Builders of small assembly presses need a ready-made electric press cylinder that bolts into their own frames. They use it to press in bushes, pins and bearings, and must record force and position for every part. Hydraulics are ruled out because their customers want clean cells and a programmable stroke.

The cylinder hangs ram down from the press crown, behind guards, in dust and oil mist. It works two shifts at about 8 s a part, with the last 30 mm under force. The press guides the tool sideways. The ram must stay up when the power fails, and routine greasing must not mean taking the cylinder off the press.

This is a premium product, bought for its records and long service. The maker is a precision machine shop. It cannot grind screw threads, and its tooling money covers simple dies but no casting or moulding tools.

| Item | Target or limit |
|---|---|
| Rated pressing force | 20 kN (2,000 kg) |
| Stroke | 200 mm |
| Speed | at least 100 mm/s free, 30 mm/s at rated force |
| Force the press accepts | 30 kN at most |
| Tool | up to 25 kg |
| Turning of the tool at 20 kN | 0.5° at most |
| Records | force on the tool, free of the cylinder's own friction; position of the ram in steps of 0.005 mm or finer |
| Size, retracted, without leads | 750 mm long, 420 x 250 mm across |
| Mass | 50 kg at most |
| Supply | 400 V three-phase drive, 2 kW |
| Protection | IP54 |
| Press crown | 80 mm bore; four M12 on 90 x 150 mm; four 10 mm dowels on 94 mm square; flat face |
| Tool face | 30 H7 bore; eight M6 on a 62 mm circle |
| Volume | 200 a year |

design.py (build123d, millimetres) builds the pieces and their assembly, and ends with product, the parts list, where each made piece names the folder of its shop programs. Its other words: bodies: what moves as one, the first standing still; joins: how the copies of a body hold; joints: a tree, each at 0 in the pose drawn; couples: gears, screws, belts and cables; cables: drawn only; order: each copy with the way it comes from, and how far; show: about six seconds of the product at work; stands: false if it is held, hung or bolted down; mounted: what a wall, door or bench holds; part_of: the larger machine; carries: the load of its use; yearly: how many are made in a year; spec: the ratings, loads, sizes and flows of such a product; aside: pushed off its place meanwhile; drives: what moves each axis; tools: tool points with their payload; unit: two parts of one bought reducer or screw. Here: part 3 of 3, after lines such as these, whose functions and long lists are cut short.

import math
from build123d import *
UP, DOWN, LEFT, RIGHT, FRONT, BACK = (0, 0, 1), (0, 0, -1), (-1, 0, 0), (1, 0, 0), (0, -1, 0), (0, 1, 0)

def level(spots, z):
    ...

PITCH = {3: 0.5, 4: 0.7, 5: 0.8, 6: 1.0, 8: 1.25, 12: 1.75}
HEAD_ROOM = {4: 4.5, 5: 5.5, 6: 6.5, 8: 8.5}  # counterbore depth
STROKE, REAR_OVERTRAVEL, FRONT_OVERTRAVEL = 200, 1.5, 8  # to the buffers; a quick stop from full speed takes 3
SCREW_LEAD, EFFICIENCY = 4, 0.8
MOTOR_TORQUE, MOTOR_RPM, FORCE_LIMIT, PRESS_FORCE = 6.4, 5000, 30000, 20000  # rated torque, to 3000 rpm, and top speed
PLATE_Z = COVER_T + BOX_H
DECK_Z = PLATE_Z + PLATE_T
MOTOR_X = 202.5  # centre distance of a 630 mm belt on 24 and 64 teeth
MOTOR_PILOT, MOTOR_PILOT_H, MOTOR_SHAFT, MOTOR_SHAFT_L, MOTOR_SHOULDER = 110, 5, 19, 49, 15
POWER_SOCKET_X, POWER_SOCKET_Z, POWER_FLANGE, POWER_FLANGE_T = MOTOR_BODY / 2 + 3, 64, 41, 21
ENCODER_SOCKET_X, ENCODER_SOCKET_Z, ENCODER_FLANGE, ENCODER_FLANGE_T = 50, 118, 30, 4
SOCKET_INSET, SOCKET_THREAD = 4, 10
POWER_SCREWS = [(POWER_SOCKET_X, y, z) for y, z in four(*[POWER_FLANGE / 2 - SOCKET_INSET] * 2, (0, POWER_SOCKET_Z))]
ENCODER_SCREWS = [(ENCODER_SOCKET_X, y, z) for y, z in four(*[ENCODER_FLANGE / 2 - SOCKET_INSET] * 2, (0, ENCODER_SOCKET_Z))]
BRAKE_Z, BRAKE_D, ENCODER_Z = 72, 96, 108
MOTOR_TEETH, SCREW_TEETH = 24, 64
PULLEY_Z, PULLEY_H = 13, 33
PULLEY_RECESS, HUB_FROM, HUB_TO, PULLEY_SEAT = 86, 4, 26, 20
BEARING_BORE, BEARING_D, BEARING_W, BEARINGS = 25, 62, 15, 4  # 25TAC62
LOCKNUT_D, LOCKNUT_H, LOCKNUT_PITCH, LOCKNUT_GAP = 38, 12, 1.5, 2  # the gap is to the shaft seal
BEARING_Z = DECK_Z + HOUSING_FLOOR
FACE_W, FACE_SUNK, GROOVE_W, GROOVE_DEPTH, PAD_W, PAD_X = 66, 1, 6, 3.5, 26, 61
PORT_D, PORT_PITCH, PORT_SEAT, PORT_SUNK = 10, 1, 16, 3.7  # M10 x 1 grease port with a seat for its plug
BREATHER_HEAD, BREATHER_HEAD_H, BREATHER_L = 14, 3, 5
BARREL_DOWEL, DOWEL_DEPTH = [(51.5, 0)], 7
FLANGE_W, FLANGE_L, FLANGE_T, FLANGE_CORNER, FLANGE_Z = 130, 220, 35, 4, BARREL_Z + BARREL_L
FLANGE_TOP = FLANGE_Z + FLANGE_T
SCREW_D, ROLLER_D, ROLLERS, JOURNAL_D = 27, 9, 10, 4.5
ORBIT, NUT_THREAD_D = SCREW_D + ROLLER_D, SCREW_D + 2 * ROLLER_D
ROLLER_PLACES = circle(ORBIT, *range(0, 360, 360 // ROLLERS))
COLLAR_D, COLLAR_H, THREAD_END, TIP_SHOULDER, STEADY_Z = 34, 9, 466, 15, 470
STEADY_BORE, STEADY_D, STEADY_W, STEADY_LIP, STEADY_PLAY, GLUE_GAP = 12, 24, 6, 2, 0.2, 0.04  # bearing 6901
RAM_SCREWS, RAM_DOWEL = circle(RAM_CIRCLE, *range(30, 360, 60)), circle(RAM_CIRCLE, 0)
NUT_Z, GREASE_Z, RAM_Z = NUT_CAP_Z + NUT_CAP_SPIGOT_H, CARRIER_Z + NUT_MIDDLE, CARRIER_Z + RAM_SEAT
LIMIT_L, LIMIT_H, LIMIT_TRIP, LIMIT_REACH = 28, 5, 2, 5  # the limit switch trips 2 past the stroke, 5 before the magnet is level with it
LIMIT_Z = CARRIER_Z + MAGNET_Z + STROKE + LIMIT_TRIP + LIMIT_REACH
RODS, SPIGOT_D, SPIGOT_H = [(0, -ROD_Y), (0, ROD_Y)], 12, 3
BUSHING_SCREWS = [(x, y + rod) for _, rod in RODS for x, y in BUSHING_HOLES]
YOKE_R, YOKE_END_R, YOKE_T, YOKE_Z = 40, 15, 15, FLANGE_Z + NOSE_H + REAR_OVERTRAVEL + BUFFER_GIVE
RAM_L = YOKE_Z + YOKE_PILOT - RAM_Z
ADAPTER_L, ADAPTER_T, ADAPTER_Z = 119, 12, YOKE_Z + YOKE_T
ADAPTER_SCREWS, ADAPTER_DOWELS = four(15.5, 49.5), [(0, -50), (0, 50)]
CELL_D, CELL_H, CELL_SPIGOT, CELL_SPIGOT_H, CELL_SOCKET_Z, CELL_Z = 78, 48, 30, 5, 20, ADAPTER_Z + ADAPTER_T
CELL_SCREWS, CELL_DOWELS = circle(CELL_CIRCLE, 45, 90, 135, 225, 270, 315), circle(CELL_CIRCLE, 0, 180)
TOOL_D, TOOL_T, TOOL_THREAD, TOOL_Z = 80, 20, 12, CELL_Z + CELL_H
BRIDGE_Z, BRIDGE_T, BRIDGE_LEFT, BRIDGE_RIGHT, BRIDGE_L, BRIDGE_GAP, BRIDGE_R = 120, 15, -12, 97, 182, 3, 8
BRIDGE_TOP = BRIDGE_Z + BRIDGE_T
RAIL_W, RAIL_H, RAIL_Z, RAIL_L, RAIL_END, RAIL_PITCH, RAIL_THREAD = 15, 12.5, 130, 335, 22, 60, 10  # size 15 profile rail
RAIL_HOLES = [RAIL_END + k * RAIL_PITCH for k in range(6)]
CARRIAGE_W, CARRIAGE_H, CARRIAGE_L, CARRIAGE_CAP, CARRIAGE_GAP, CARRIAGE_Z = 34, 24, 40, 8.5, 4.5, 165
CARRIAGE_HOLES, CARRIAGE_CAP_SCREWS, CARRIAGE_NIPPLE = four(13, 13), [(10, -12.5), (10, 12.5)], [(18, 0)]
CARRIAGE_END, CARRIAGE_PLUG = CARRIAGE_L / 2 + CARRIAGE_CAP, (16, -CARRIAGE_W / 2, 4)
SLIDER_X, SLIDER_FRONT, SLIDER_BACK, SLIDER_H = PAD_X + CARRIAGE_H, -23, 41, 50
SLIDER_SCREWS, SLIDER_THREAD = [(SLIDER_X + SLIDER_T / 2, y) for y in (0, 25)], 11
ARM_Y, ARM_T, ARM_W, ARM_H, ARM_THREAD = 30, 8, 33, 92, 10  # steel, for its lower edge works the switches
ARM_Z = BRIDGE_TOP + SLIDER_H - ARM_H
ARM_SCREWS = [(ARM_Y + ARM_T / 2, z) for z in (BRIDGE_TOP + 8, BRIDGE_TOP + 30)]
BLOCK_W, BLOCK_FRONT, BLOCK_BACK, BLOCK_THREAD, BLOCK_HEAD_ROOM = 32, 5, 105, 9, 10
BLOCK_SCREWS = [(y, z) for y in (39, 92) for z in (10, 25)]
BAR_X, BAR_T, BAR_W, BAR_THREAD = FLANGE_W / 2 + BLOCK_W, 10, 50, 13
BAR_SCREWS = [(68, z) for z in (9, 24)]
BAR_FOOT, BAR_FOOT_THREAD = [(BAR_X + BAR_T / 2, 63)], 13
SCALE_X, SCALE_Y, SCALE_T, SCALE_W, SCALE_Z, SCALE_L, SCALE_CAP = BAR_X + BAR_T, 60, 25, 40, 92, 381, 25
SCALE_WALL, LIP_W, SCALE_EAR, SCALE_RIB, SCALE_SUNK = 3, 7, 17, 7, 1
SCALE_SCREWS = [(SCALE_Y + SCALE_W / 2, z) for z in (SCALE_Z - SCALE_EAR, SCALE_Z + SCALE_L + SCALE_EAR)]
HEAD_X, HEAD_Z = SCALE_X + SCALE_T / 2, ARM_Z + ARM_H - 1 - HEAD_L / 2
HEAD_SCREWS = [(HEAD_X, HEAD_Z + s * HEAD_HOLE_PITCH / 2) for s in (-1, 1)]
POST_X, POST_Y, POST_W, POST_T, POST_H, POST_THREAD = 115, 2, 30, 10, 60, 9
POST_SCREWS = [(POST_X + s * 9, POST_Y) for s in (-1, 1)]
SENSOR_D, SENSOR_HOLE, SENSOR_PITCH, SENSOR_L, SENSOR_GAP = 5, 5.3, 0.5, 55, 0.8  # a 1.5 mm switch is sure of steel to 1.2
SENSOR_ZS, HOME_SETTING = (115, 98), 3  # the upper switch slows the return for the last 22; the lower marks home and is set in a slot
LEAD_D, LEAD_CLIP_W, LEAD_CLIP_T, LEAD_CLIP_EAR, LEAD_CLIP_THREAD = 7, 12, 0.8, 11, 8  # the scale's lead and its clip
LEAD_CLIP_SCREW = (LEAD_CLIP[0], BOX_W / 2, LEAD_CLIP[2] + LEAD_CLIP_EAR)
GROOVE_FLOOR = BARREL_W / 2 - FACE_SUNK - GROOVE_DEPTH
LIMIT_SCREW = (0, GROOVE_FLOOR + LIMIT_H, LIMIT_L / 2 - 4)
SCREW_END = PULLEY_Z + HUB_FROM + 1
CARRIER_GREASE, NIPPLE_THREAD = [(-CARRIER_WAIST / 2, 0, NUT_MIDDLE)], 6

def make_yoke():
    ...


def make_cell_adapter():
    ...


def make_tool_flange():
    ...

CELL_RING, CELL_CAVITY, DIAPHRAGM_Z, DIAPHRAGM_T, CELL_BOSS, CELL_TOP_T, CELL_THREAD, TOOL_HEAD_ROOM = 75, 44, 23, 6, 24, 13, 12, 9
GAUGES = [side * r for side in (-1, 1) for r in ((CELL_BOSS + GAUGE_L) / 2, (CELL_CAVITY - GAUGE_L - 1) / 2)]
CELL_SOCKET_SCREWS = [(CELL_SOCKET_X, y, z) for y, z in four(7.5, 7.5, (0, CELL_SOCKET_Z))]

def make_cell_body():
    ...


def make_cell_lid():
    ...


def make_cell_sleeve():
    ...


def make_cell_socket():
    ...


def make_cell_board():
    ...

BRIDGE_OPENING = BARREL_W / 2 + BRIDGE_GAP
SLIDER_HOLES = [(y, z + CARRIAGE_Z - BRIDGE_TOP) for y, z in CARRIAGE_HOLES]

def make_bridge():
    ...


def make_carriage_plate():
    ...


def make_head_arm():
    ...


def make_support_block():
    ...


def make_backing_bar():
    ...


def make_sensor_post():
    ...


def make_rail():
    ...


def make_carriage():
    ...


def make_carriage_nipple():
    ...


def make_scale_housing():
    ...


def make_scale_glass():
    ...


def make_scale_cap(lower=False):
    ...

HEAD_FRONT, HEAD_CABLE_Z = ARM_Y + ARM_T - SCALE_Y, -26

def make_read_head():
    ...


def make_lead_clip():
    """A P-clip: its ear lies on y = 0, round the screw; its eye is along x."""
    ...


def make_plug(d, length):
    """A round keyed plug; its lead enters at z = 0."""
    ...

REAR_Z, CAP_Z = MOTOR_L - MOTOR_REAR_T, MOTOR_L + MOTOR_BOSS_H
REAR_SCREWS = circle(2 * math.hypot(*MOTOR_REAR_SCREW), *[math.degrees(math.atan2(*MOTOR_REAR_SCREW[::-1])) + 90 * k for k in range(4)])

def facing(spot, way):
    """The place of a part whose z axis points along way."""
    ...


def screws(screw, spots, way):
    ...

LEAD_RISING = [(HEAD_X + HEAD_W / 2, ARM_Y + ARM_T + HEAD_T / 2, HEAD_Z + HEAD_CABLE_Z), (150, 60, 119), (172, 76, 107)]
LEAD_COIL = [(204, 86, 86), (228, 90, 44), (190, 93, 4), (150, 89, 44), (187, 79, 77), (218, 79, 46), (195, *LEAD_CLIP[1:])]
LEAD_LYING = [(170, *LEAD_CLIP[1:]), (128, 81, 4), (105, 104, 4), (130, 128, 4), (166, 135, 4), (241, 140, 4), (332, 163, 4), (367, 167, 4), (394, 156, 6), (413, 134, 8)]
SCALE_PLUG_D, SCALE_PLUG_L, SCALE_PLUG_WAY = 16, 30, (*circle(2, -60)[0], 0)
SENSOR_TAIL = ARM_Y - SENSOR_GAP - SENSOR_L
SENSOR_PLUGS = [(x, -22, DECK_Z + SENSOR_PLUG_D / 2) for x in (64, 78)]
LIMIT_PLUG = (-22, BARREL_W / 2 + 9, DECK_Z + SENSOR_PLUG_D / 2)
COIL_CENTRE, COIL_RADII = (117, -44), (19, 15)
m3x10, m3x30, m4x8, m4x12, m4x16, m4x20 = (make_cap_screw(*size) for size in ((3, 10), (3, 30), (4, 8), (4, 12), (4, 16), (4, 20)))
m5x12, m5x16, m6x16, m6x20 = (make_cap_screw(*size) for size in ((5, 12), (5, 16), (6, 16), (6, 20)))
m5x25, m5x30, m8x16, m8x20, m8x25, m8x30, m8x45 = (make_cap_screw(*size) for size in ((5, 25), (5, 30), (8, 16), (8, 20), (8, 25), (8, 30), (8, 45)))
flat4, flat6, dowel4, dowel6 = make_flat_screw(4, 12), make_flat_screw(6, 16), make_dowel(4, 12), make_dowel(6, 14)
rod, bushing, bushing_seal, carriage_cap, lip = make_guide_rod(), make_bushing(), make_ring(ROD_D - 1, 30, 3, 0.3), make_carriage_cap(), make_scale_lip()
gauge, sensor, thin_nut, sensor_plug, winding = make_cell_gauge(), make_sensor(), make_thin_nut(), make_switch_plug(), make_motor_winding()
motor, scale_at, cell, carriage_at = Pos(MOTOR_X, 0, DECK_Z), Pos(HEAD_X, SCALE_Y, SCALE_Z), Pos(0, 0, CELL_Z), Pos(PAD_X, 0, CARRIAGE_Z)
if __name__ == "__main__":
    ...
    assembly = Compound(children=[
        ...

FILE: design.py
        *screws(m5x12, level(BUSHING_SCREWS, FLANGE_TOP - 5), UP),  # Bushing screw

        *[Pos(x, y, BRIDGE_TOP) * rod for x, y in RODS],  # Guide rod
        Pos(0, 0, YOKE_Z) * make_yoke(),  # Yoke-1
        *screws(m8x20, level(RODS, ADAPTER_Z - HEAD_ROOM[8]), UP),  # Rod screw
        *screws(m5x16, level(RAM_SCREWS, ADAPTER_Z - HEAD_ROOM[5]), UP),  # Yoke screw
        Pos(*RAM_DOWEL[0], RAM_Z + RAM_L - 6) * dowel4,  # Yoke dowel-1
        Pos(0, 0, ADAPTER_Z) * make_cell_adapter(),  # Cell adapter-1
        *screws(m8x16, level(ADAPTER_SCREWS, CELL_Z - HEAD_ROOM[8]), UP),  # Adapter screw
        *[Pos(x, y, ADAPTER_Z - DOWEL_DEPTH) * dowel6 for x, y in ADAPTER_DOWELS],  # Adapter dowel
        cell * make_cell_body(),  # Load cell body-1
        cell * make_cell_sleeve(),  # Load cell sleeve-1
        cell * make_cell_lid(),  # Load cell lid-1
        cell * make_cell_socket(),  # Load cell socket-1
        *[cell * screw for screw in screws(m3x10, CELL_SOCKET_SCREWS, RIGHT)],  # Cell socket screw
        cell * Pos(0, 0, 10) * make_cell_board(),  # Load cell board-1
        *[cell * Pos(x, 0, DIAPHRAGM_Z) * gauge for x in GAUGES],  # Strain gauge
        *screws(m6x16, level(CELL_SCREWS, ADAPTER_Z + HEAD_ROOM[6]), DOWN),  # Cell screw
        Pos(*CELL_DOWELS[0], CELL_Z - 6) * dowel4,  # Cell dowel-1
        Pos(0, 0, TOOL_Z) * make_tool_flange(),  # Tool flange-1
        *screws(m6x20, level(CELL_SCREWS, TOOL_Z + TOOL_T - TOOL_HEAD_ROOM), UP),  # Tool flange screw
        *[Pos(x, y, TOOL_Z - 6) * dowel4 for x, y in CELL_DOWELS],  # Tool flange dowel

        Pos(0, 0, BRIDGE_Z) * make_bridge(),  # Bridge-1
        *screws(m8x25, level(RODS, BRIDGE_Z), DOWN),  # Bridge screw
        Pos(PAD_X, 0, RAIL_Z) * make_rail(),  # Rail-1
        *screws(m4x16, [(PAD_X + RAIL_H - 5.3, 0, RAIL_Z + z) for z in RAIL_HOLES], RIGHT),  # Rail screw
        carriage_at * make_carriage(),  # Carriage-1
        *[carriage_at * Rot(turn, 0, 0) * carriage_cap for turn in (0, 180)],  # Carriage cap
        *[carriage_at * Rot(turn, 0, 0) * Pos(x, y, CARRIAGE_END - 3.5) * m3x10 for turn in (0, 180) for x, y in CARRIAGE_CAP_SCREWS],  # Carriage cap screw
        carriage_at * Pos(*CARRIAGE_NIPPLE[0], CARRIAGE_END) * make_carriage_nipple(),  # Carriage nipple-1
        Pos(0, 0, BRIDGE_TOP) * make_carriage_plate(),  # Carriage plate-1
        *screws(m4x12, [(BRIDGE_RIGHT - HEAD_ROOM[4], y, z + BRIDGE_TOP) for y, z in SLIDER_HOLES], RIGHT),  # Carriage screw
        *screws(m5x25, level(SLIDER_SCREWS, BRIDGE_Z), DOWN),  # Carriage plate screw
        Pos(0, 0, ARM_Z) * make_head_arm(),  # Head arm-1
        *screws(m4x16, [(SLIDER_X + HEAD_ROOM[4], y, z) for y, z in ARM_SCREWS], LEFT),  # Arm screw
        Pos(0, 0, FLANGE_Z) * make_support_block(),  # Support block-1
        *screws(m5x30, [(BAR_X - BLOCK_HEAD_ROOM, y, z + FLANGE_Z) for y, z in BLOCK_SCREWS], RIGHT),  # Block screw
        Pos(0, 0, DECK_Z) * make_backing_bar(),  # Backing bar-1
        *screws(m5x16, [(SCALE_X - HEAD_ROOM[5], y, z + FLANGE_Z) for y, z in BAR_SCREWS], RIGHT),  # Bar screw
        *screws(m5x16, level(BAR_FOOT, PLATE_Z + HEAD_ROOM[5]), DOWN),  # Bar foot screw
        scale_at * make_scale_housing(),  # Scale housing-1
        *[scale_at * Pos(0, 0, SCALE_L / 2) * Rot(0, turn, 0) * lip for turn in (0, 180)],  # Scale lip
        scale_at * make_scale_glass(),  # Scale glass-1
        scale_at * Pos(0, 0, SCALE_L) * make_scale_cap(),  # Scale top cap-1
        scale_at * make_scale_cap(lower=True),  # Scale bottom cap-1
        *screws(m5x12, [(SCALE_X + SCALE_WALL, y, z) for y, z in SCALE_SCREWS], RIGHT),  # Scale screw
        Pos(HEAD_X, SCALE_Y, HEAD_Z) * make_read_head(),  # Read head-1
        *screws(m4x12, [(x, ARM_Y + HEAD_ROOM[4], z) for x, z in HEAD_SCREWS], FRONT),  # Head screw
        facing(LEAD_CLIP_SCREW, UP) * make_lead_clip(),  # Lead clip-1
        Pos(0, 2 * LEAD_CLIP_T, 0) * facing(LEAD_CLIP_SCREW, BACK) * m4x8,  # Lead clip screw-1
        Location(Plane(origin=LEAD_LYING[-1], z_dir=SCALE_PLUG_WAY, x_dir=UP)) * make_plug(SCALE_PLUG_D, SCALE_PLUG_L),  # Scale plug-1
        Pos(0, 0, DECK_Z) * make_sensor_post(),  # Sensor post-1
        *screws(m4x16, level(POST_SCREWS, PLATE_Z), DOWN),  # Post screw
        *[facing((POST_X, ARM_Y - SENSOR_GAP, z), FRONT) * sensor for z in SENSOR_ZS],  # Proximity switch
        *[facing((POST_X, POST_Y + way[1] * POST_T / 2, z), way) * thin_nut for way in (FRONT, BACK) for z in SENSOR_ZS],  # Switch nut
        *[facing(spot, way) * sensor_plug for spot, way in zip([*SENSOR_PLUGS, LIMIT_PLUG], (BACK, BACK, LEFT))],  # Switch plug
    ])


def copies(*names):
    """Copy names: "Ram" is Ram-1, ("Roller", 10) is Roller-1 to Roller-10."""
    return [f"{name}-{k + 1}" for name, count in (n if isinstance(n, tuple) else (n, 1) for n in names) for k in range(count)]


def made(name, material, finish):
    return {name: {"folder": name.lower().replace(" ", "_"), "material": material, "finish": finish}}


def standard(size, *names, finish="blackened steel"):
    return {name: {"bought": size, "finish": finish} for name in names}


def unit(bought, parts):
    """The parts of one bought unit: name: (finish, material, grams, threads...)."""
    return {name: {"bought": bought, "finish": finish, "material": material, "grams": grams, **({"threads": sum(threads, [])} if threads else {})}
            for name, (finish, material, grams, *threads) in parts.items()}


def threads(spots, way, d, depth, pitch=None, male=False):
    return [{"male": male, "d": d, "pitch": pitch or PITCH[d], "from": list(spot), "to": list(Vector(spot) + Vector(way) * depth)} for spot in spots]


def put(names, way=None, travel=60):
    return {"put": names if isinstance(names, list) else [names if names[0] == "@" or names[-1].isdigit() else f"{names}-1"], **({"from": way, "travel": travel} if way else {})}


def lead(d, finish, body, *points):
    """A cable through points; each is followed on toward the next."""
    ways = [Vector(b) - Vector(a) for a, b in zip([points[0], *points[:-1]], [*points[1:], points[-1]])]
    return {"d": d, "finish": finish, "through": [[body, list(p), list(w.normalized())] for p, w in zip(points, ways)]}


def scale_lead():
    cable = lead(LEAD_D, "#b8b6b0 plastic", "frame", *LEAD_RISING, *LEAD_COIL, *LEAD_LYING)
    points, clip = cable["through"], len(LEAD_RISING + LEAD_COIL)
    for spot in points[:len(LEAD_RISING)]:
        spot[0] = "ram"
    points[clip - 1][2], points[clip][2], points[-1][2] = LEFT, LEFT, SCALE_PLUG_WAY
    return cable


def limit_lead():
    """Down the barrel's groove, inside the bridge, and out to its plug."""
    y, (plug_x, plug_y, plug_z) = GROOVE_FLOOR + 1.8, LIMIT_PLUG
    return {"d": 3, "finish": "black rubber", "through": [
        ["frame", [0, y, LIMIT_Z - LIMIT_L / 2], DOWN], ["frame", [0, y, BRIDGE_TOP], DOWN], ["frame", [0, BRIDGE_OPENING - 2, BRIDGE_Z - 5], [0, 0.3, -1]],
        ["frame", [0, plug_y - 1, plug_z - plug_x], DOWN], ["frame", list(LIMIT_PLUG), LEFT]]}


def switch_lead(z, radius, plug):
    """From a proximity switch, twice round a coil on the motor plate, to its plug."""
    x, y = COIL_CENTRE
    coil = [["frame", [x + radius * math.cos(a), y + radius * math.sin(a), DECK_Z + 2 + 1.1 * (7 - k)], [-math.sin(a), math.cos(a), -0.04]]
            for k, a in enumerate(math.radians(270 + 90 * k) for k in range(8))]
    turn = (x - radius - plug[0]) / 2
    return {"d": 3, "finish": "black rubber", "through": [
        ["frame", [POST_X, SENSOR_TAIL, z], FRONT], ["frame", [x - radius + 6, y - 2, (z + DECK_Z + 20) / 2], [-0.1, -0.5, -1]], *coil,
        ["frame", [plug[0] + turn, y - turn, DECK_Z + 3], LEFT], ["frame", [plug[0], y, plug[2]], BACK], ["frame", list(plug), BACK]]}


AL, STEEL, BEARING_STEEL, ANODISED = "aluminium 6061-T6", "steel C45", "bearing steel 100Cr6", "#e2e3de anodised aluminium"
ALLOY_STEEL, HARD_AL, HARD_ANODISED = "alloy steel 42CrMo4", "aluminium 7075-T6", "#4a4a46 anodised aluminium"
BELT_RATIO = SCREW_TEETH / MOTOR_TEETH
RATED_FORCE = round(2 * math.pi * EFFICIENCY * MOTOR_TORQUE * BELT_RATIO / SCREW_LEAD * 1000, -2)
RAM_SPEED, PRESS_SPEED = MOTOR_RPM / 60 / BELT_RATIO * SCREW_LEAD, 30
MOTOR_FIXED = copies("Motor case", "Motor rear cover", "Encoder cap", "Motor stator", ("Motor winding", 2),
                     "Motor front bearing", "Motor rear bearing", "Motor brake", "Encoder board")
MOTOR_TURNING = copies("Motor rotor", "Brake disc", "Encoder disc")
NUT_PARTS = copies("Roller nut", ("Ring gear", 2), ("Ring gear pin", 2), ("Spring ring", 2), ("Nut wiper", 2))
SPACER_RINGS, ROLLER_COPIES = copies(("Spacer ring", 2)), copies(("Roller", ROLLERS))

CAGE_RATIO = SCREW_D / (SCREW_D + NUT_THREAD_D)
CELL_PARTS = copies("Load cell body", "Load cell sleeve", "Load cell lid", "Load cell board", ("Strain gauge", 4))
CARRIAGE_PARTS = copies("Carriage", ("Carriage cap", 2), ("Carriage cap screw", 4), "Carriage nipple")
SCALE_PARTS = copies("Scale housing", ("Scale lip", 2), "Scale glass", "Scale top cap", "Scale bottom cap")

product = {
    "name": "Servo press cylinder with roller screw, 20 kN x 200 mm",
    "yearly": 200,
    "pieces": {
        **made("Belt cover", AL, ANODISED), **made("Cover gasket", "rubber NBR", "black rubber"), **made("Belt box", AL, ANODISED), **made("End wall", AL, ANODISED), **made("Motor plate", AL, "polished aluminium"),
        **made("Clamp bar", "mild steel S235", "blackened steel"), **made("Motor pulley", HARD_AL, HARD_ANODISED), **made("Screw pulley", HARD_AL, HARD_ANODISED),
        **made("Pulley flange", STEEL, "blackened steel"), **made("Pulley cap", STEEL, "blackened steel"),
        **made("Bearing housing", HARD_AL, "anodised aluminium"), **made("Bearing cover", STEEL, "blackened steel"), **made("Seal sleeve", STEEL, "steel"),
        **made("Buffer", "rubber NBR", "black rubber"), **made("Barrel", "aluminium 6063-T6", ANODISED),
        **made("Front flange", STEEL, "chrome"), **made("Nose sleeve", STEEL, "chrome"),
        **made("Nut carrier", STEEL, "blackened steel"), **made("Nut cap", STEEL, "blackened steel"), **made("Steady ring", "phosphor bronze", "bronze"),
        **made("Ram", ALLOY_STEEL, "chrome"), **made("Guide rod", "hardened shaft steel", "chrome"),
        **made("Yoke", STEEL, "chrome"), **made("Cell adapter", STEEL, "chrome"), **made("Tool flange", ALLOY_STEEL, "chrome"),
        **made("Bridge", AL, ANODISED), **made("Carriage plate", AL, ANODISED), **made("Head arm", "mild steel S235", "zinc steel"),
        **made("Support block", AL, ANODISED), **made("Backing bar", AL, ANODISED), **made("Sensor post", AL, ANODISED),

        **unit("AC servo motor, 130 frame, 400 V 2 kW, 6.4 N m at 3000 rpm, 5000 rpm at most, with 24 V brake, thermal protector and 23-bit absolute encoder", {
            "Motor case": ("black paint", AL, 1200, threads(level(REAR_SCREWS, REAR_Z), DOWN, 5, 12), threads(POWER_SCREWS, LEFT, 3, SOCKET_THREAD)),
            "Motor rear cover": ("black paint", AL, 420), "Encoder cap": ("black paint", AL, 160, threads(ENCODER_SCREWS, LEFT, 3, SOCKET_THREAD)),
            "Motor stator": ("steel", "steel", 1900), "Motor winding": ("copper", "copper", 170),
            "Motor rotor": ("steel", "steel", 1530, threads([(0, 0, -MOTOR_SHAFT_L)], UP, 6, 15)),
            "Motor front bearing": ("steel", "steel", 200), "Motor rear bearing": ("steel", "steel", 65), "Motor brake": ("blackened steel", "steel", 540),
            "Brake disc": ("brown plastic", "bakelite", 30), "Encoder disc": ("clear", "glass", 4), "Encoder board": ("green plastic", "FR4", 12)}),
        **unit("planetary roller screw 27 x 4, ground, keyed nut, ends to drawing", {
            "Screw shaft": ("steel", ALLOY_STEEL, 1900, threads([(0, 0, SCREW_END)], UP, 6, 15),
                            threads([(0, 0, PULLEY_Z + HUB_TO)], UP, BEARING_BORE, 20, LOCKNUT_PITCH, male=True)),
            "Roller nut": ("steel", BEARING_STEEL, 410), "Roller": ("steel", BEARING_STEEL, 30), "Ring gear": ("steel", BEARING_STEEL, 27), "Ring gear pin": ("blackened steel", "steel", 0.1),
            "Spacer ring": ("brass", "brass", 25), "Spring ring": ("blackened steel", "spring steel", 2), "Nut wiper": ("black plastic", "PA6", 4)}),
        **unit("angular contact thrust ball bearing 25TAC62, 25 x 62 x 15", {"Thrust bearing inner": ("steel", BEARING_STEEL, 120), "Thrust bearing outer": ("steel", BEARING_STEEL, 130)}),
        **unit("precision locknut M25 x 1.5 with locking screws", {"Locknut": ("blackened steel", "steel", 55, threads([(0, 0, 0)], UP, BEARING_BORE, LOCKNUT_H, LOCKNUT_PITCH))}),
        **unit("radial shaft seal DIN 3760 32 x 52 x 7", {"Shaft seal": ("black rubber", "rubber NBR", 12)}),
        **unit("metal-cased rod wiper 50 x 58 x 7", {"Ram wiper": ("black rubber", "TPU", 6)}),
        **unit("self-lubricating wrapped bush ISO 3547 50 x 55 x 60, PTFE-lined", {"Nose bush": ("zinc steel", "steel", 185)}),
        **unit("piston guide band 90 x 85 x 15, carbon-filled PTFE", {"Guide band": ("black plastic", "PTFE", 22)}),
        **unit("toothed belt HTD 630-5M-30", {"Belt": ("black rubber", "rubber CR", 70)}),
        **unit("parallel key DIN 6885 A 6 x 6 x 28", {"Motor key": ("steel", STEEL, 8)}),
        **unit("parallel key DIN 6885 A 6 x 6 x 18", {"Screw key": ("steel", STEEL, 5)}),
        **unit("parallel key DIN 6885 A 5 x 5 x 20", {"Nut key": ("steel", STEEL, 4)}),
        **unit("grease nipple DIN 3405 A M6", {"Grease nipple": ("zinc steel", "steel", 2, threads([(0, 0, 0)], DOWN, 6, NIPPLE_THREAD, male=True))}),
        **unit("sintered breather plug M10 x 1 with collar", {"Breather plug": ("brass", "brass", 5, threads([(0, 0, 0)], DOWN, PORT_D, BREATHER_L, PORT_PITCH, male=True))}),
        **unit("flanged linear ball bushing LMK20LUU", {"Ball bushing": ("chrome", BEARING_STEEL, 260), "Bushing seal": ("black rubber", "rubber NBR", 2)}),
        **unit("profile rail guide, size 15, 335 long, with carriage EGH15CA", {
            "Rail": ("steel", BEARING_STEEL, 420), "Carriage": ("steel", BEARING_STEEL, 130, threads([(CARRIAGE_H, y, z) for y, z in CARRIAGE_HOLES], LEFT, 4, 6),
                                                                         threads(level(CARRIAGE_CAP_SCREWS, CARRIAGE_L / 2), DOWN, 3, CARRIAGE_L)),
            "Carriage cap": ("black plastic", "acetal (POM)", 8, threads(level(CARRIAGE_NIPPLE, CARRIAGE_END), DOWN, 4, CARRIAGE_CAP)),
            "Carriage cap screw": ("blackened steel", "steel", 0.9, threads([(0, 0, 0)], DOWN, 3, 10, male=True)),
            "Carriage nipple": ("zinc steel", "steel", 1, threads([(0, 0, 0)], DOWN, 4, 6, male=True))}),
        **unit("enclosed glass linear scale, 270 mm, 1 um, 5 V", {
            "Scale housing": (ANODISED, AL, 470), "Scale lip": ("#b89a18 rubber", "rubber NBR", 3), "Scale glass": ("clear", "glass", 30),
            "Scale top cap": ("#c9bca4 nickel", "zinc", 50), "Scale bottom cap": ("#c9bca4 nickel", "zinc", 50),
            "Read head": ("#c9bca4 nickel", "zinc", 140, threads([(0, HEAD_FRONT, z - HEAD_Z) for _, z in HEAD_SCREWS], BACK, 4, 10))}),
        **unit("compression load cell, flange to flange, 30 kN, 350 ohm full bridge", {
            "Load cell body": ("steel", ALLOY_STEEL, 1180, threads(level(CELL_SCREWS, 0), UP, 6, CELL_THREAD + 1), threads(level(CELL_SCREWS, CELL_H), DOWN, 6, CELL_TOP_T),
                               threads([(x - 4, y, z) for x, y, z in CELL_SOCKET_SCREWS], LEFT, 3, SOCKET_THREAD - 3)),
            "Load cell sleeve": ("black paint", AL, 46), "Load cell lid": ("steel", "steel", 55),
            "Load cell board": ("green plastic", "FR4", 4), "Strain gauge": ("copper", "copper", 0.05)}),
        **unit("inductive proximity switch M5 x 0.5, flush, 1.5 mm range, 24 V PNP", {
            "Proximity switch": ("nickel", "brass", 6, threads([(0, 0, 0)], UP, SENSOR_D, SENSOR_L - 15, SENSOR_PITCH, male=True))}),
        **unit("magnetic cylinder switch for a T-slot, 24 V PNP, normally closed", {"Limit switch": ("black plastic", "PA6", 3, threads([LIMIT_SCREW], FRONT, 3, LIMIT_H - 0.3))}),
        **unit("P-clip for a 7 mm cable", {"Lead clip": ("zinc steel", "steel", 4)}),
        **unit("flanged round inlet socket, 6 poles, 500 V 25 A, keyed", {"Power socket": ("black paint", AL, 110)}),
        **unit("flanged round inlet socket, 7 poles, 50 V 3 A, keyed", {"Encoder socket": ("black paint", AL, 30)}),
        **unit("flanged round inlet socket M12, 4 poles, 50 V 3 A, keyed", {"Load cell socket": ("nickel", "brass", 15)}),
        **unit("round plug M8, 3 poles, keyed", {"Switch plug": ("black plastic", "PA6", 6)}),
        **unit("round plug M16, 7 poles, keyed", {"Scale plug": ("nickel", "brass", 22)}),

        **standard("BEARING 6901", "Steady bearing inner", "Steady bearing outer", finish="steel"), **standard("DIN6799 9", "Steady clip"),
        **standard("ISO4035 M5x0.5", "Switch nut", finish="nickel"), **standard("MAGNET 6x3", "Magnet", finish="nickel"), **standard("ISO4026 M3x5", "Limit switch screw"),
        **standard("ISO4762 M3x10", "Encoder socket screw"), **standard("ISO4762 M3x10", "Cell socket screw", finish="nickel"), **standard("ISO4762 M3x30", "Power socket screw"),
        **standard("ISO10642 M4x12", "Cover screw"), **standard("ISO10642 M6x16", "Pulley screw"),
        **standard("ISO4762 M4x8", "Lead clip screw"), **standard("ISO4762 M4x20", "Draw screw"),
        **standard("ISO4762 M4x12", "Plate screw", "Carriage screw", "Head screw"), **standard("ISO4762 M4x16", "Rail screw", "Arm screw", "Post screw"),
        **standard("ISO4762 M5x12", "Bushing screw", "Scale screw"),
        **standard("ISO4762 M5x16", "Rear cover screw", "Bearing cover screw", "Nut cap screw", "Ram screw", "Yoke screw", "Bar screw", "Bar foot screw"),
        **standard("ISO4762 M5x25", "Carriage plate screw"), **standard("ISO4762 M5x30", "Block screw"),
        **standard("ISO4762 M6x16", "Cell screw"), **standard("ISO4762 M6x20", "Tool flange screw"),
        **standard("ISO4762 M8x16", "Adapter screw"), **standard("ISO4762 M8x20", "Rod screw", "Housing screw"), **standard("ISO4762 M8x25", "Bridge screw"),
        **standard("ISO4762 M8x30", "Motor bolt"), **standard("ISO4762 M8x45", "Rear bolt", "Front bolt"),
        **standard("ISO2338 4x12", "Barrel dowel", "Ram pin", "Yoke dowel", "Cell dowel", "Tool flange dowel", finish="steel"),
        **standard("ISO2338 6x14", "Housing dowel", "Adapter dowel", finish="steel"),
    },
    "bodies": {
        "frame": copies("Belt cover", "Barrel"),
        "ram": NUT_PARTS + CELL_PARTS + CARRIAGE_PARTS + copies(
            "Nut key", "Nut carrier", "Guide band", "Nut cap", ("Nut cap screw", 6), "Grease nipple", "Magnet", "Ram", "Ram pin", ("Ram screw", 6), ("Guide rod", 2), "Yoke", ("Rod screw", 2),
            ("Yoke screw", 6), "Yoke dowel", "Cell adapter", ("Adapter screw", 4), ("Adapter dowel", 2), ("Cell screw", 6), "Cell dowel",
            "Load cell socket", ("Cell socket screw", 4), "Tool flange", ("Tool flange screw", 6), ("Tool flange dowel", 2),
            "Bridge", ("Bridge screw", 2), "Carriage plate", ("Carriage screw", 4), ("Carriage plate screw", 2), "Head arm", ("Arm screw", 2), "Read head", ("Head screw", 2)),
        "screw": copies("Screw shaft", ("Thrust bearing inner", BEARINGS), "Seal sleeve", "Locknut", "Screw key", "Screw pulley", "Steady bearing inner", "Steady clip") + ["Pulley cap-2", "Pulley screw-2"],
        "rotor": MOTOR_TURNING + copies("Pulley flange", "Motor key", "Motor pulley", "Pulley cap", "Pulley screw"),
        "cage": SPACER_RINGS,
        **{name.lower(): [name] for name in ROLLER_COPIES},
        "steady": copies("Steady bearing outer", "Steady ring"),
    },
    # Every screw goes in with thread locker
    # Sealant fills the belt box's fixed joints and, once the belt is tensioned, goes round the motor's flange, its bolt heads and the draw screw
    # The switch plugs lie on the motor plate as delivered; in service they hang on the cabinet's leads
    "joins": [
        ["Nose sleeve-1", "Front flange-1", "press"], ["Nose bush-1", "Nose sleeve-1", "press"], ["Ram wiper-1", "Nose sleeve-1", "press"], ["Shaft seal-1", "Bearing housing-1", "press"],
        ["Cover gasket-1", "Belt cover-1", "glue"], ["Buffer-1", "Bearing cover-1", "glue"], ["Buffer-2", "Nose sleeve-1", "glue"], ["Steady bearing outer-1", "Steady ring-1", "glue"],
        ["Ram pin-1", "Ram-1", "press"], ["Magnet-1", "Nut carrier-1", "glue"], ["Housing dowel-1", "Bearing housing-1", "press"],
        *[[dowel, "Yoke-1", "press"] for dowel in copies(("Adapter dowel", 2))], ["Cell dowel-1", "Cell adapter-1", "press"],
        *[[dowel, "Tool flange-1", "press"] for dowel in copies(("Tool flange dowel", 2))], ["Yoke dowel-1", "Ram-1", "press"],
        *[[part, "Load cell body-1", "glue"] for part in copies(("Strain gauge", 4))], ["Load cell lid-1", "Load cell body-1", "press"], ["Load cell sleeve-1", "Load cell body-1", "press"],
        ["Load cell board-1", "Load cell lid-1", "glue"], *[[f"Bushing seal-{k}", f"Ball bushing-{k}", "press"] for k in (1, 2)],
        ["Barrel dowel-1", "Bearing housing-1", "press"], ["Barrel dowel-2", "Front flange-1", "press"], *[[plug, "Motor plate-1", "rests"] for plug in copies(("Switch plug", 3))],
    ],
    "joints": [
        {"name": "ram", "type": "slide", "on": "frame", "moves": "ram", "at": [0, 0, FLANGE_TOP], "axis": UP, "range": [0, STROKE]},
        {"name": "screw", "type": "hinge", "on": "frame", "moves": "screw", "at": [0, 0, BEARING_Z + 2 * BEARING_W], "axis": UP},
        {"name": "rotor", "type": "hinge", "on": "frame", "moves": "rotor", "at": [MOTOR_X, 0, DECK_Z], "axis": UP},
        {"name": "roller cage", "type": "hinge", "on": "ram", "moves": "cage", "at": [0, 0, GREASE_Z], "axis": UP},
        *[{"name": name.lower(), "type": "hinge", "on": "cage", "moves": name.lower(), "at": [x, y, GREASE_Z], "axis": UP} for name, (x, y) in zip(ROLLER_COPIES, ROLLER_PLACES)],
        {"name": "steady", "type": "hinge", "on": "screw", "moves": "steady", "at": [0, 0, STEADY_Z + STEADY_W / 2], "axis": UP},
    ],
    "couples": [
        # The screw drives the nut through the rollers, which orbit it and spin.
        {"follows": "screw", "drive": "ram", "ratio": -360 / SCREW_LEAD, "between": ["Screw shaft-1", "Roller-1"], "unit": True},
        {"follows": "roller cage", "drive": "screw", "ratio": CAGE_RATIO, "between": ["Roller-1", "Screw shaft-1"], "unit": True},
        *[{"follows": name.lower(), "drive": "screw", "ratio": (CAGE_RATIO - 1) * SCREW_D / ROLLER_D, "between": [name, "Screw shaft-1"], "unit": True} for name in ROLLER_COPIES],
        {"follows": "rotor", "drive": "screw", "between": ["Motor pulley-1", "Screw pulley-1"], "belt": "Belt-1"},
    ],
    # The rated force holds up to 75 mm/s, and the top speed is for the free stroke. The motor's peak of 19 N m serves a quick stop;
    # in steady pressing, the drive's current limit holds the force to the load cell's 30 kN; it can't hold back the rotor's energy in a jam.
    # The drive also stops the ram by the scale, 1 past the stroke.
    "drives": [{"joint": "ram", "by": ["Motor stator-1", "Motor rotor-1"], "rated": RATED_FORCE, "peak": FORCE_LIMIT, "speed": RAM_SPEED, "brake": True}],
    "tools": [{"on": "Tool flange-1", "at": [0, 0, TOOL_Z + TOOL_T], "payload_kg": 2000}],  # a 2 t press: its rated load is the pressing force; the tool itself may weigh 25 kg
    "stands": False, "mounted": ["Front flange-1"], "part_of": "servo press",
    "carries": [{"on": ["Tool flange-1"], "newtons": PRESS_FORCE}],
    # The servo drive, its two-channel stop circuit (safe torque off, brake drops) and the bridge amplifier stand in the press's cabinet.
    # So do the mains fuses and the contactor that keeps the press from starting by itself.
    # 400 V three-phase from the drive, 6 A rated, 9 A at the force limit and 18 A in a quick stop: power socket, 3 x 1.5 mm2 to the windings and its earth pin to the motor case.
    # 24 V 0.9 A from the drive's brake output: power socket, 2 x 0.5 mm2 to the brake coil.
    # 5 V 0.15 A and serial data from the drive's feedback port: encoder socket to the encoder board.
    # 5 V 0.1 A and quadrature signals from the drive's second feedback port: scale plug, armoured lead to the read head.
    # 24 V 30 mA from the drive's home, slow-down and forward limit inputs: one plug and lead to each proximity switch and to the limit switch.
    # 10 V 30 mA from the bridge amplifier: load cell socket to the trim board, and on to the four gauges.
    "cables": [
        lead(5, "orange rubber", "frame", (MOTOR_X + POWER_SOCKET_X, 0, DECK_Z + 66), (MOTOR_X + 53, 0, DECK_Z + 66)),
        lead(3, "green and yellow plastic", "frame", (MOTOR_X + POWER_SOCKET_X + 4, -4, DECK_Z + 70), (MOTOR_X + 57, -5, DECK_Z + 70), (MOTOR_X + 53, -23.5, DECK_Z + 70)),
        lead(3, "red rubber", "frame", (MOTOR_X + POWER_SOCKET_X, 0, DECK_Z + 75), (MOTOR_X + BRAKE_D / 2, 0, DECK_Z + 75)),
        lead(4, "green rubber", "frame", (MOTOR_X + ENCODER_SOCKET_X, 0, DECK_Z + ENCODER_SOCKET_Z), (MOTOR_X + 24, 0, DECK_Z + ENCODER_SOCKET_Z)),
        lead(2, "red rubber", "ram", (CELL_D / 2, 0, CELL_Z + CELL_SOCKET_Z), (24, 0, CELL_Z + CELL_SOCKET_Z), (17, 2, CELL_Z + 18), (13, 4, CELL_Z + 11.6)),
        *[lead(0.6, "copper", "ram", (x, 0, CELL_Z + DIAPHRAGM_Z - 0.4), (x, 0, CELL_Z + 11.6)) for x in GAUGES],
        scale_lead(), limit_lead(),
        *[switch_lead(z, radius, plug) for z, radius, plug in zip(SENSOR_ZS, COIL_RADII, SENSOR_PLUGS)],
    ],
    "order": [
        {"group": "steady", "steps": [put("Steady ring"), put(copies("Steady bearing inner", "Steady bearing outer"), UP, 20)]},
        {"group": "ram", "steps": [put("Ram"), put("Ram pin", DOWN, 20), put("Nut carrier", DOWN, 20), put(copies(("Ram screw", 6)), DOWN, 110), put("Magnet", BACK, 20)]},
        {"group": "spindle", "steps": [
            put(copies("Screw shaft") + NUT_PARTS + SPACER_RINGS + ROLLER_COPIES), put("Nut key", RIGHT, 20), put("@steady", UP, 30), put("Steady clip", LEFT, 30),
            put("@ram", UP, 340), put("Guide band", DOWN, 170), put("Nut cap", DOWN, 160), put(copies(("Nut cap screw", 6)), DOWN, 30), put("Grease nipple", LEFT, 20)]},
        {"group": "flange", "steps": [put("Front flange"), put("Nose sleeve", DOWN, 120), put("Nose bush", UP, 80), put("Ram wiper", UP, 20),
                                      put("Buffer-2", DOWN, 30), put("Barrel dowel-2", DOWN, 20)]},
        {"group": "post", "steps": [put("Sensor post"), put(copies(("Proximity switch", 2)), FRONT, 50), put(["Switch nut-1", "Switch nut-2"], FRONT, 40), put(["Switch nut-3", "Switch nut-4"], BACK, 40)]},
        {"group": "slider", "steps": [put("Carriage plate"), put("Head arm", RIGHT, 20), put(copies(("Arm screw", 2)), LEFT, 30)]},
        {"group": "cover", "steps": [put("Belt cover"), put("Cover gasket", UP, 20)]},
        {"group": "cell", "steps": [put("Cell adapter"), put("Cell dowel", UP, 20), put(CELL_PARTS, UP, 20), put(copies(("Cell screw", 6)), DOWN, 30),
                                    put("Load cell socket", RIGHT, 20), put(copies(("Cell socket screw", 4)), RIGHT, 30)]},
        {"group": "box", "steps": [put("Motor plate"), put("Backing bar", UP, 20), put("Bar foot screw", DOWN, 30), put("Belt box", DOWN, 20), put("End wall", DOWN, 60),
                                   put(copies(("Plate screw", 12)), UP, 30)]},
        {"group": "motor", "steps": [put(MOTOR_FIXED + MOTOR_TURNING), put(copies(("Rear cover screw", 4)), UP, 30), put(copies("Power socket", "Encoder socket"), RIGHT, 20),
                                     put(copies(("Power socket screw", 4), ("Encoder socket screw", 4)), RIGHT, 60), put("Pulley flange", DOWN, 50), put("Motor key", RIGHT, 20), put("Motor pulley", DOWN, 50)]},
        put("Bearing housing"), put("Shaft seal", DOWN, 20), put("Housing dowel", DOWN, 20),
        *[put([f"Thrust bearing inner-{k + 1}", f"Thrust bearing outer-{k + 1}"], UP, 80) for k in range(BEARINGS)],
        put("Bearing cover", UP, 20), put(copies(("Bearing cover screw", 6)), UP, 30), put("Buffer-1", UP, 20),
        put("@spindle", UP, 140), put("Seal sleeve", DOWN, 70), put("Locknut", DOWN, 60),
        put("Barrel dowel-1", UP, 20), put("Barrel", UP, 480), put(copies(("Rear bolt", 8)), DOWN, 80), put("Breather plug", LEFT, 20),
        put("Limit switch", UP, 210), put("Limit switch screw", BACK, 20), put("@flange", UP, 130), put(copies(("Front bolt", 8)), UP, 70),
        *[put([f"Ball bushing-{k}", f"Bushing seal-{k}"], UP, 100) for k in (1, 2)], put(copies(("Bushing screw", 8)), UP, 30),
        put(copies("Rail") + CARRIAGE_PARTS, RIGHT, 20), put(copies(("Rail screw", 6))[1:], RIGHT, 30),
        {**put("Rail screw-1", RIGHT, 30), "aside": {name: [0, 0, RAIL_PITCH] for name in CARRIAGE_PARTS}},
        put("Bridge", RIGHT, 130), put(copies(("Guide rod", 2)), UP, 460), put(copies(("Bridge screw", 2)), DOWN, 40),
        put("Yoke dowel", UP, 20), put("Yoke", UP, 20), put(copies(("Yoke screw", 6), ("Rod screw", 2)), UP, 40),
        # The carriage is tied to the rods last: the two screws are tightened at full stroke, where their holes' play lets it find its own place on the bridge.
        put("@slider", RIGHT, 50), put(copies(("Carriage screw", 4)), RIGHT, 30), put(copies(("Carriage plate screw", 2)), DOWN, 40),
        put("Support block", RIGHT, 20), put(copies(("Block screw", 4)), RIGHT, 50),
        put("@box", DOWN, 520), put(copies(("Housing screw", 4)), DOWN, 70), put(copies(("Bar screw", 2)), RIGHT, 30),
        put(SCALE_PARTS + copies("Read head"), RIGHT, 50), put(copies(("Scale screw", 2)), RIGHT, 40), put(copies(("Head screw", 2)), FRONT, 30),
        put("@post", FRONT, 130), put(copies(("Post screw", 2)), DOWN, 70),
        put("Screw key", RIGHT, 20), put("Screw pulley", DOWN, 50), put("Pulley cap-2", DOWN, 20), put("Pulley screw-2", DOWN, 30),
        put("Clamp bar", DOWN, 60), put("Draw screw", RIGHT, 30), put("@motor", UP, 80), put(copies(("Motor bolt", 4)), UP, 130),
        # The belt goes straight onto both pulleys, with the motor slid inward and before the cap that guides it; the draw screw tensions it and the motor's bolts lock it.
        put("Belt", DOWN, 60), put("Pulley cap-1", DOWN, 20), put("Pulley screw-1", DOWN, 30), put("@cover", DOWN, 20), put(copies(("Cover screw", 12)), DOWN, 30),
        put(copies(("Adapter dowel", 2)), UP, 20), put("@cell", UP, 20), put(copies(("Adapter screw", 4)), UP, 80),
        put("Tool flange", UP, 20), put(copies(("Tool flange dowel", 2)), UP, 40), put(copies(("Tool flange screw", 6)), UP, 40),
        put(copies(("Switch plug", 2)), FRONT, 90), put("Switch plug-3", BACK, 60), put("Scale plug", UP, 20), put("Lead clip", BACK, 20), put("Lead clip screw", BACK, 20),
    ],
    # A press cycle: fast approach, pressing, dwell, return.
    "show": [{"move": {"ram": STROKE - PRESS_SPEED}, "seconds": 2}, {"move": {"ram": STROKE}, "seconds": 1, "steady": True},
             {"move": {"ram": STROKE}, "seconds": 0.6}, {"move": {"ram": 0}, "seconds": 2.4}],
    "spec": {"grams": 40000,
             "volts": 400, "watts": 2000, "ip": 54,
             "mates": [["Tool flange-1", "PCD 62"]]},
}
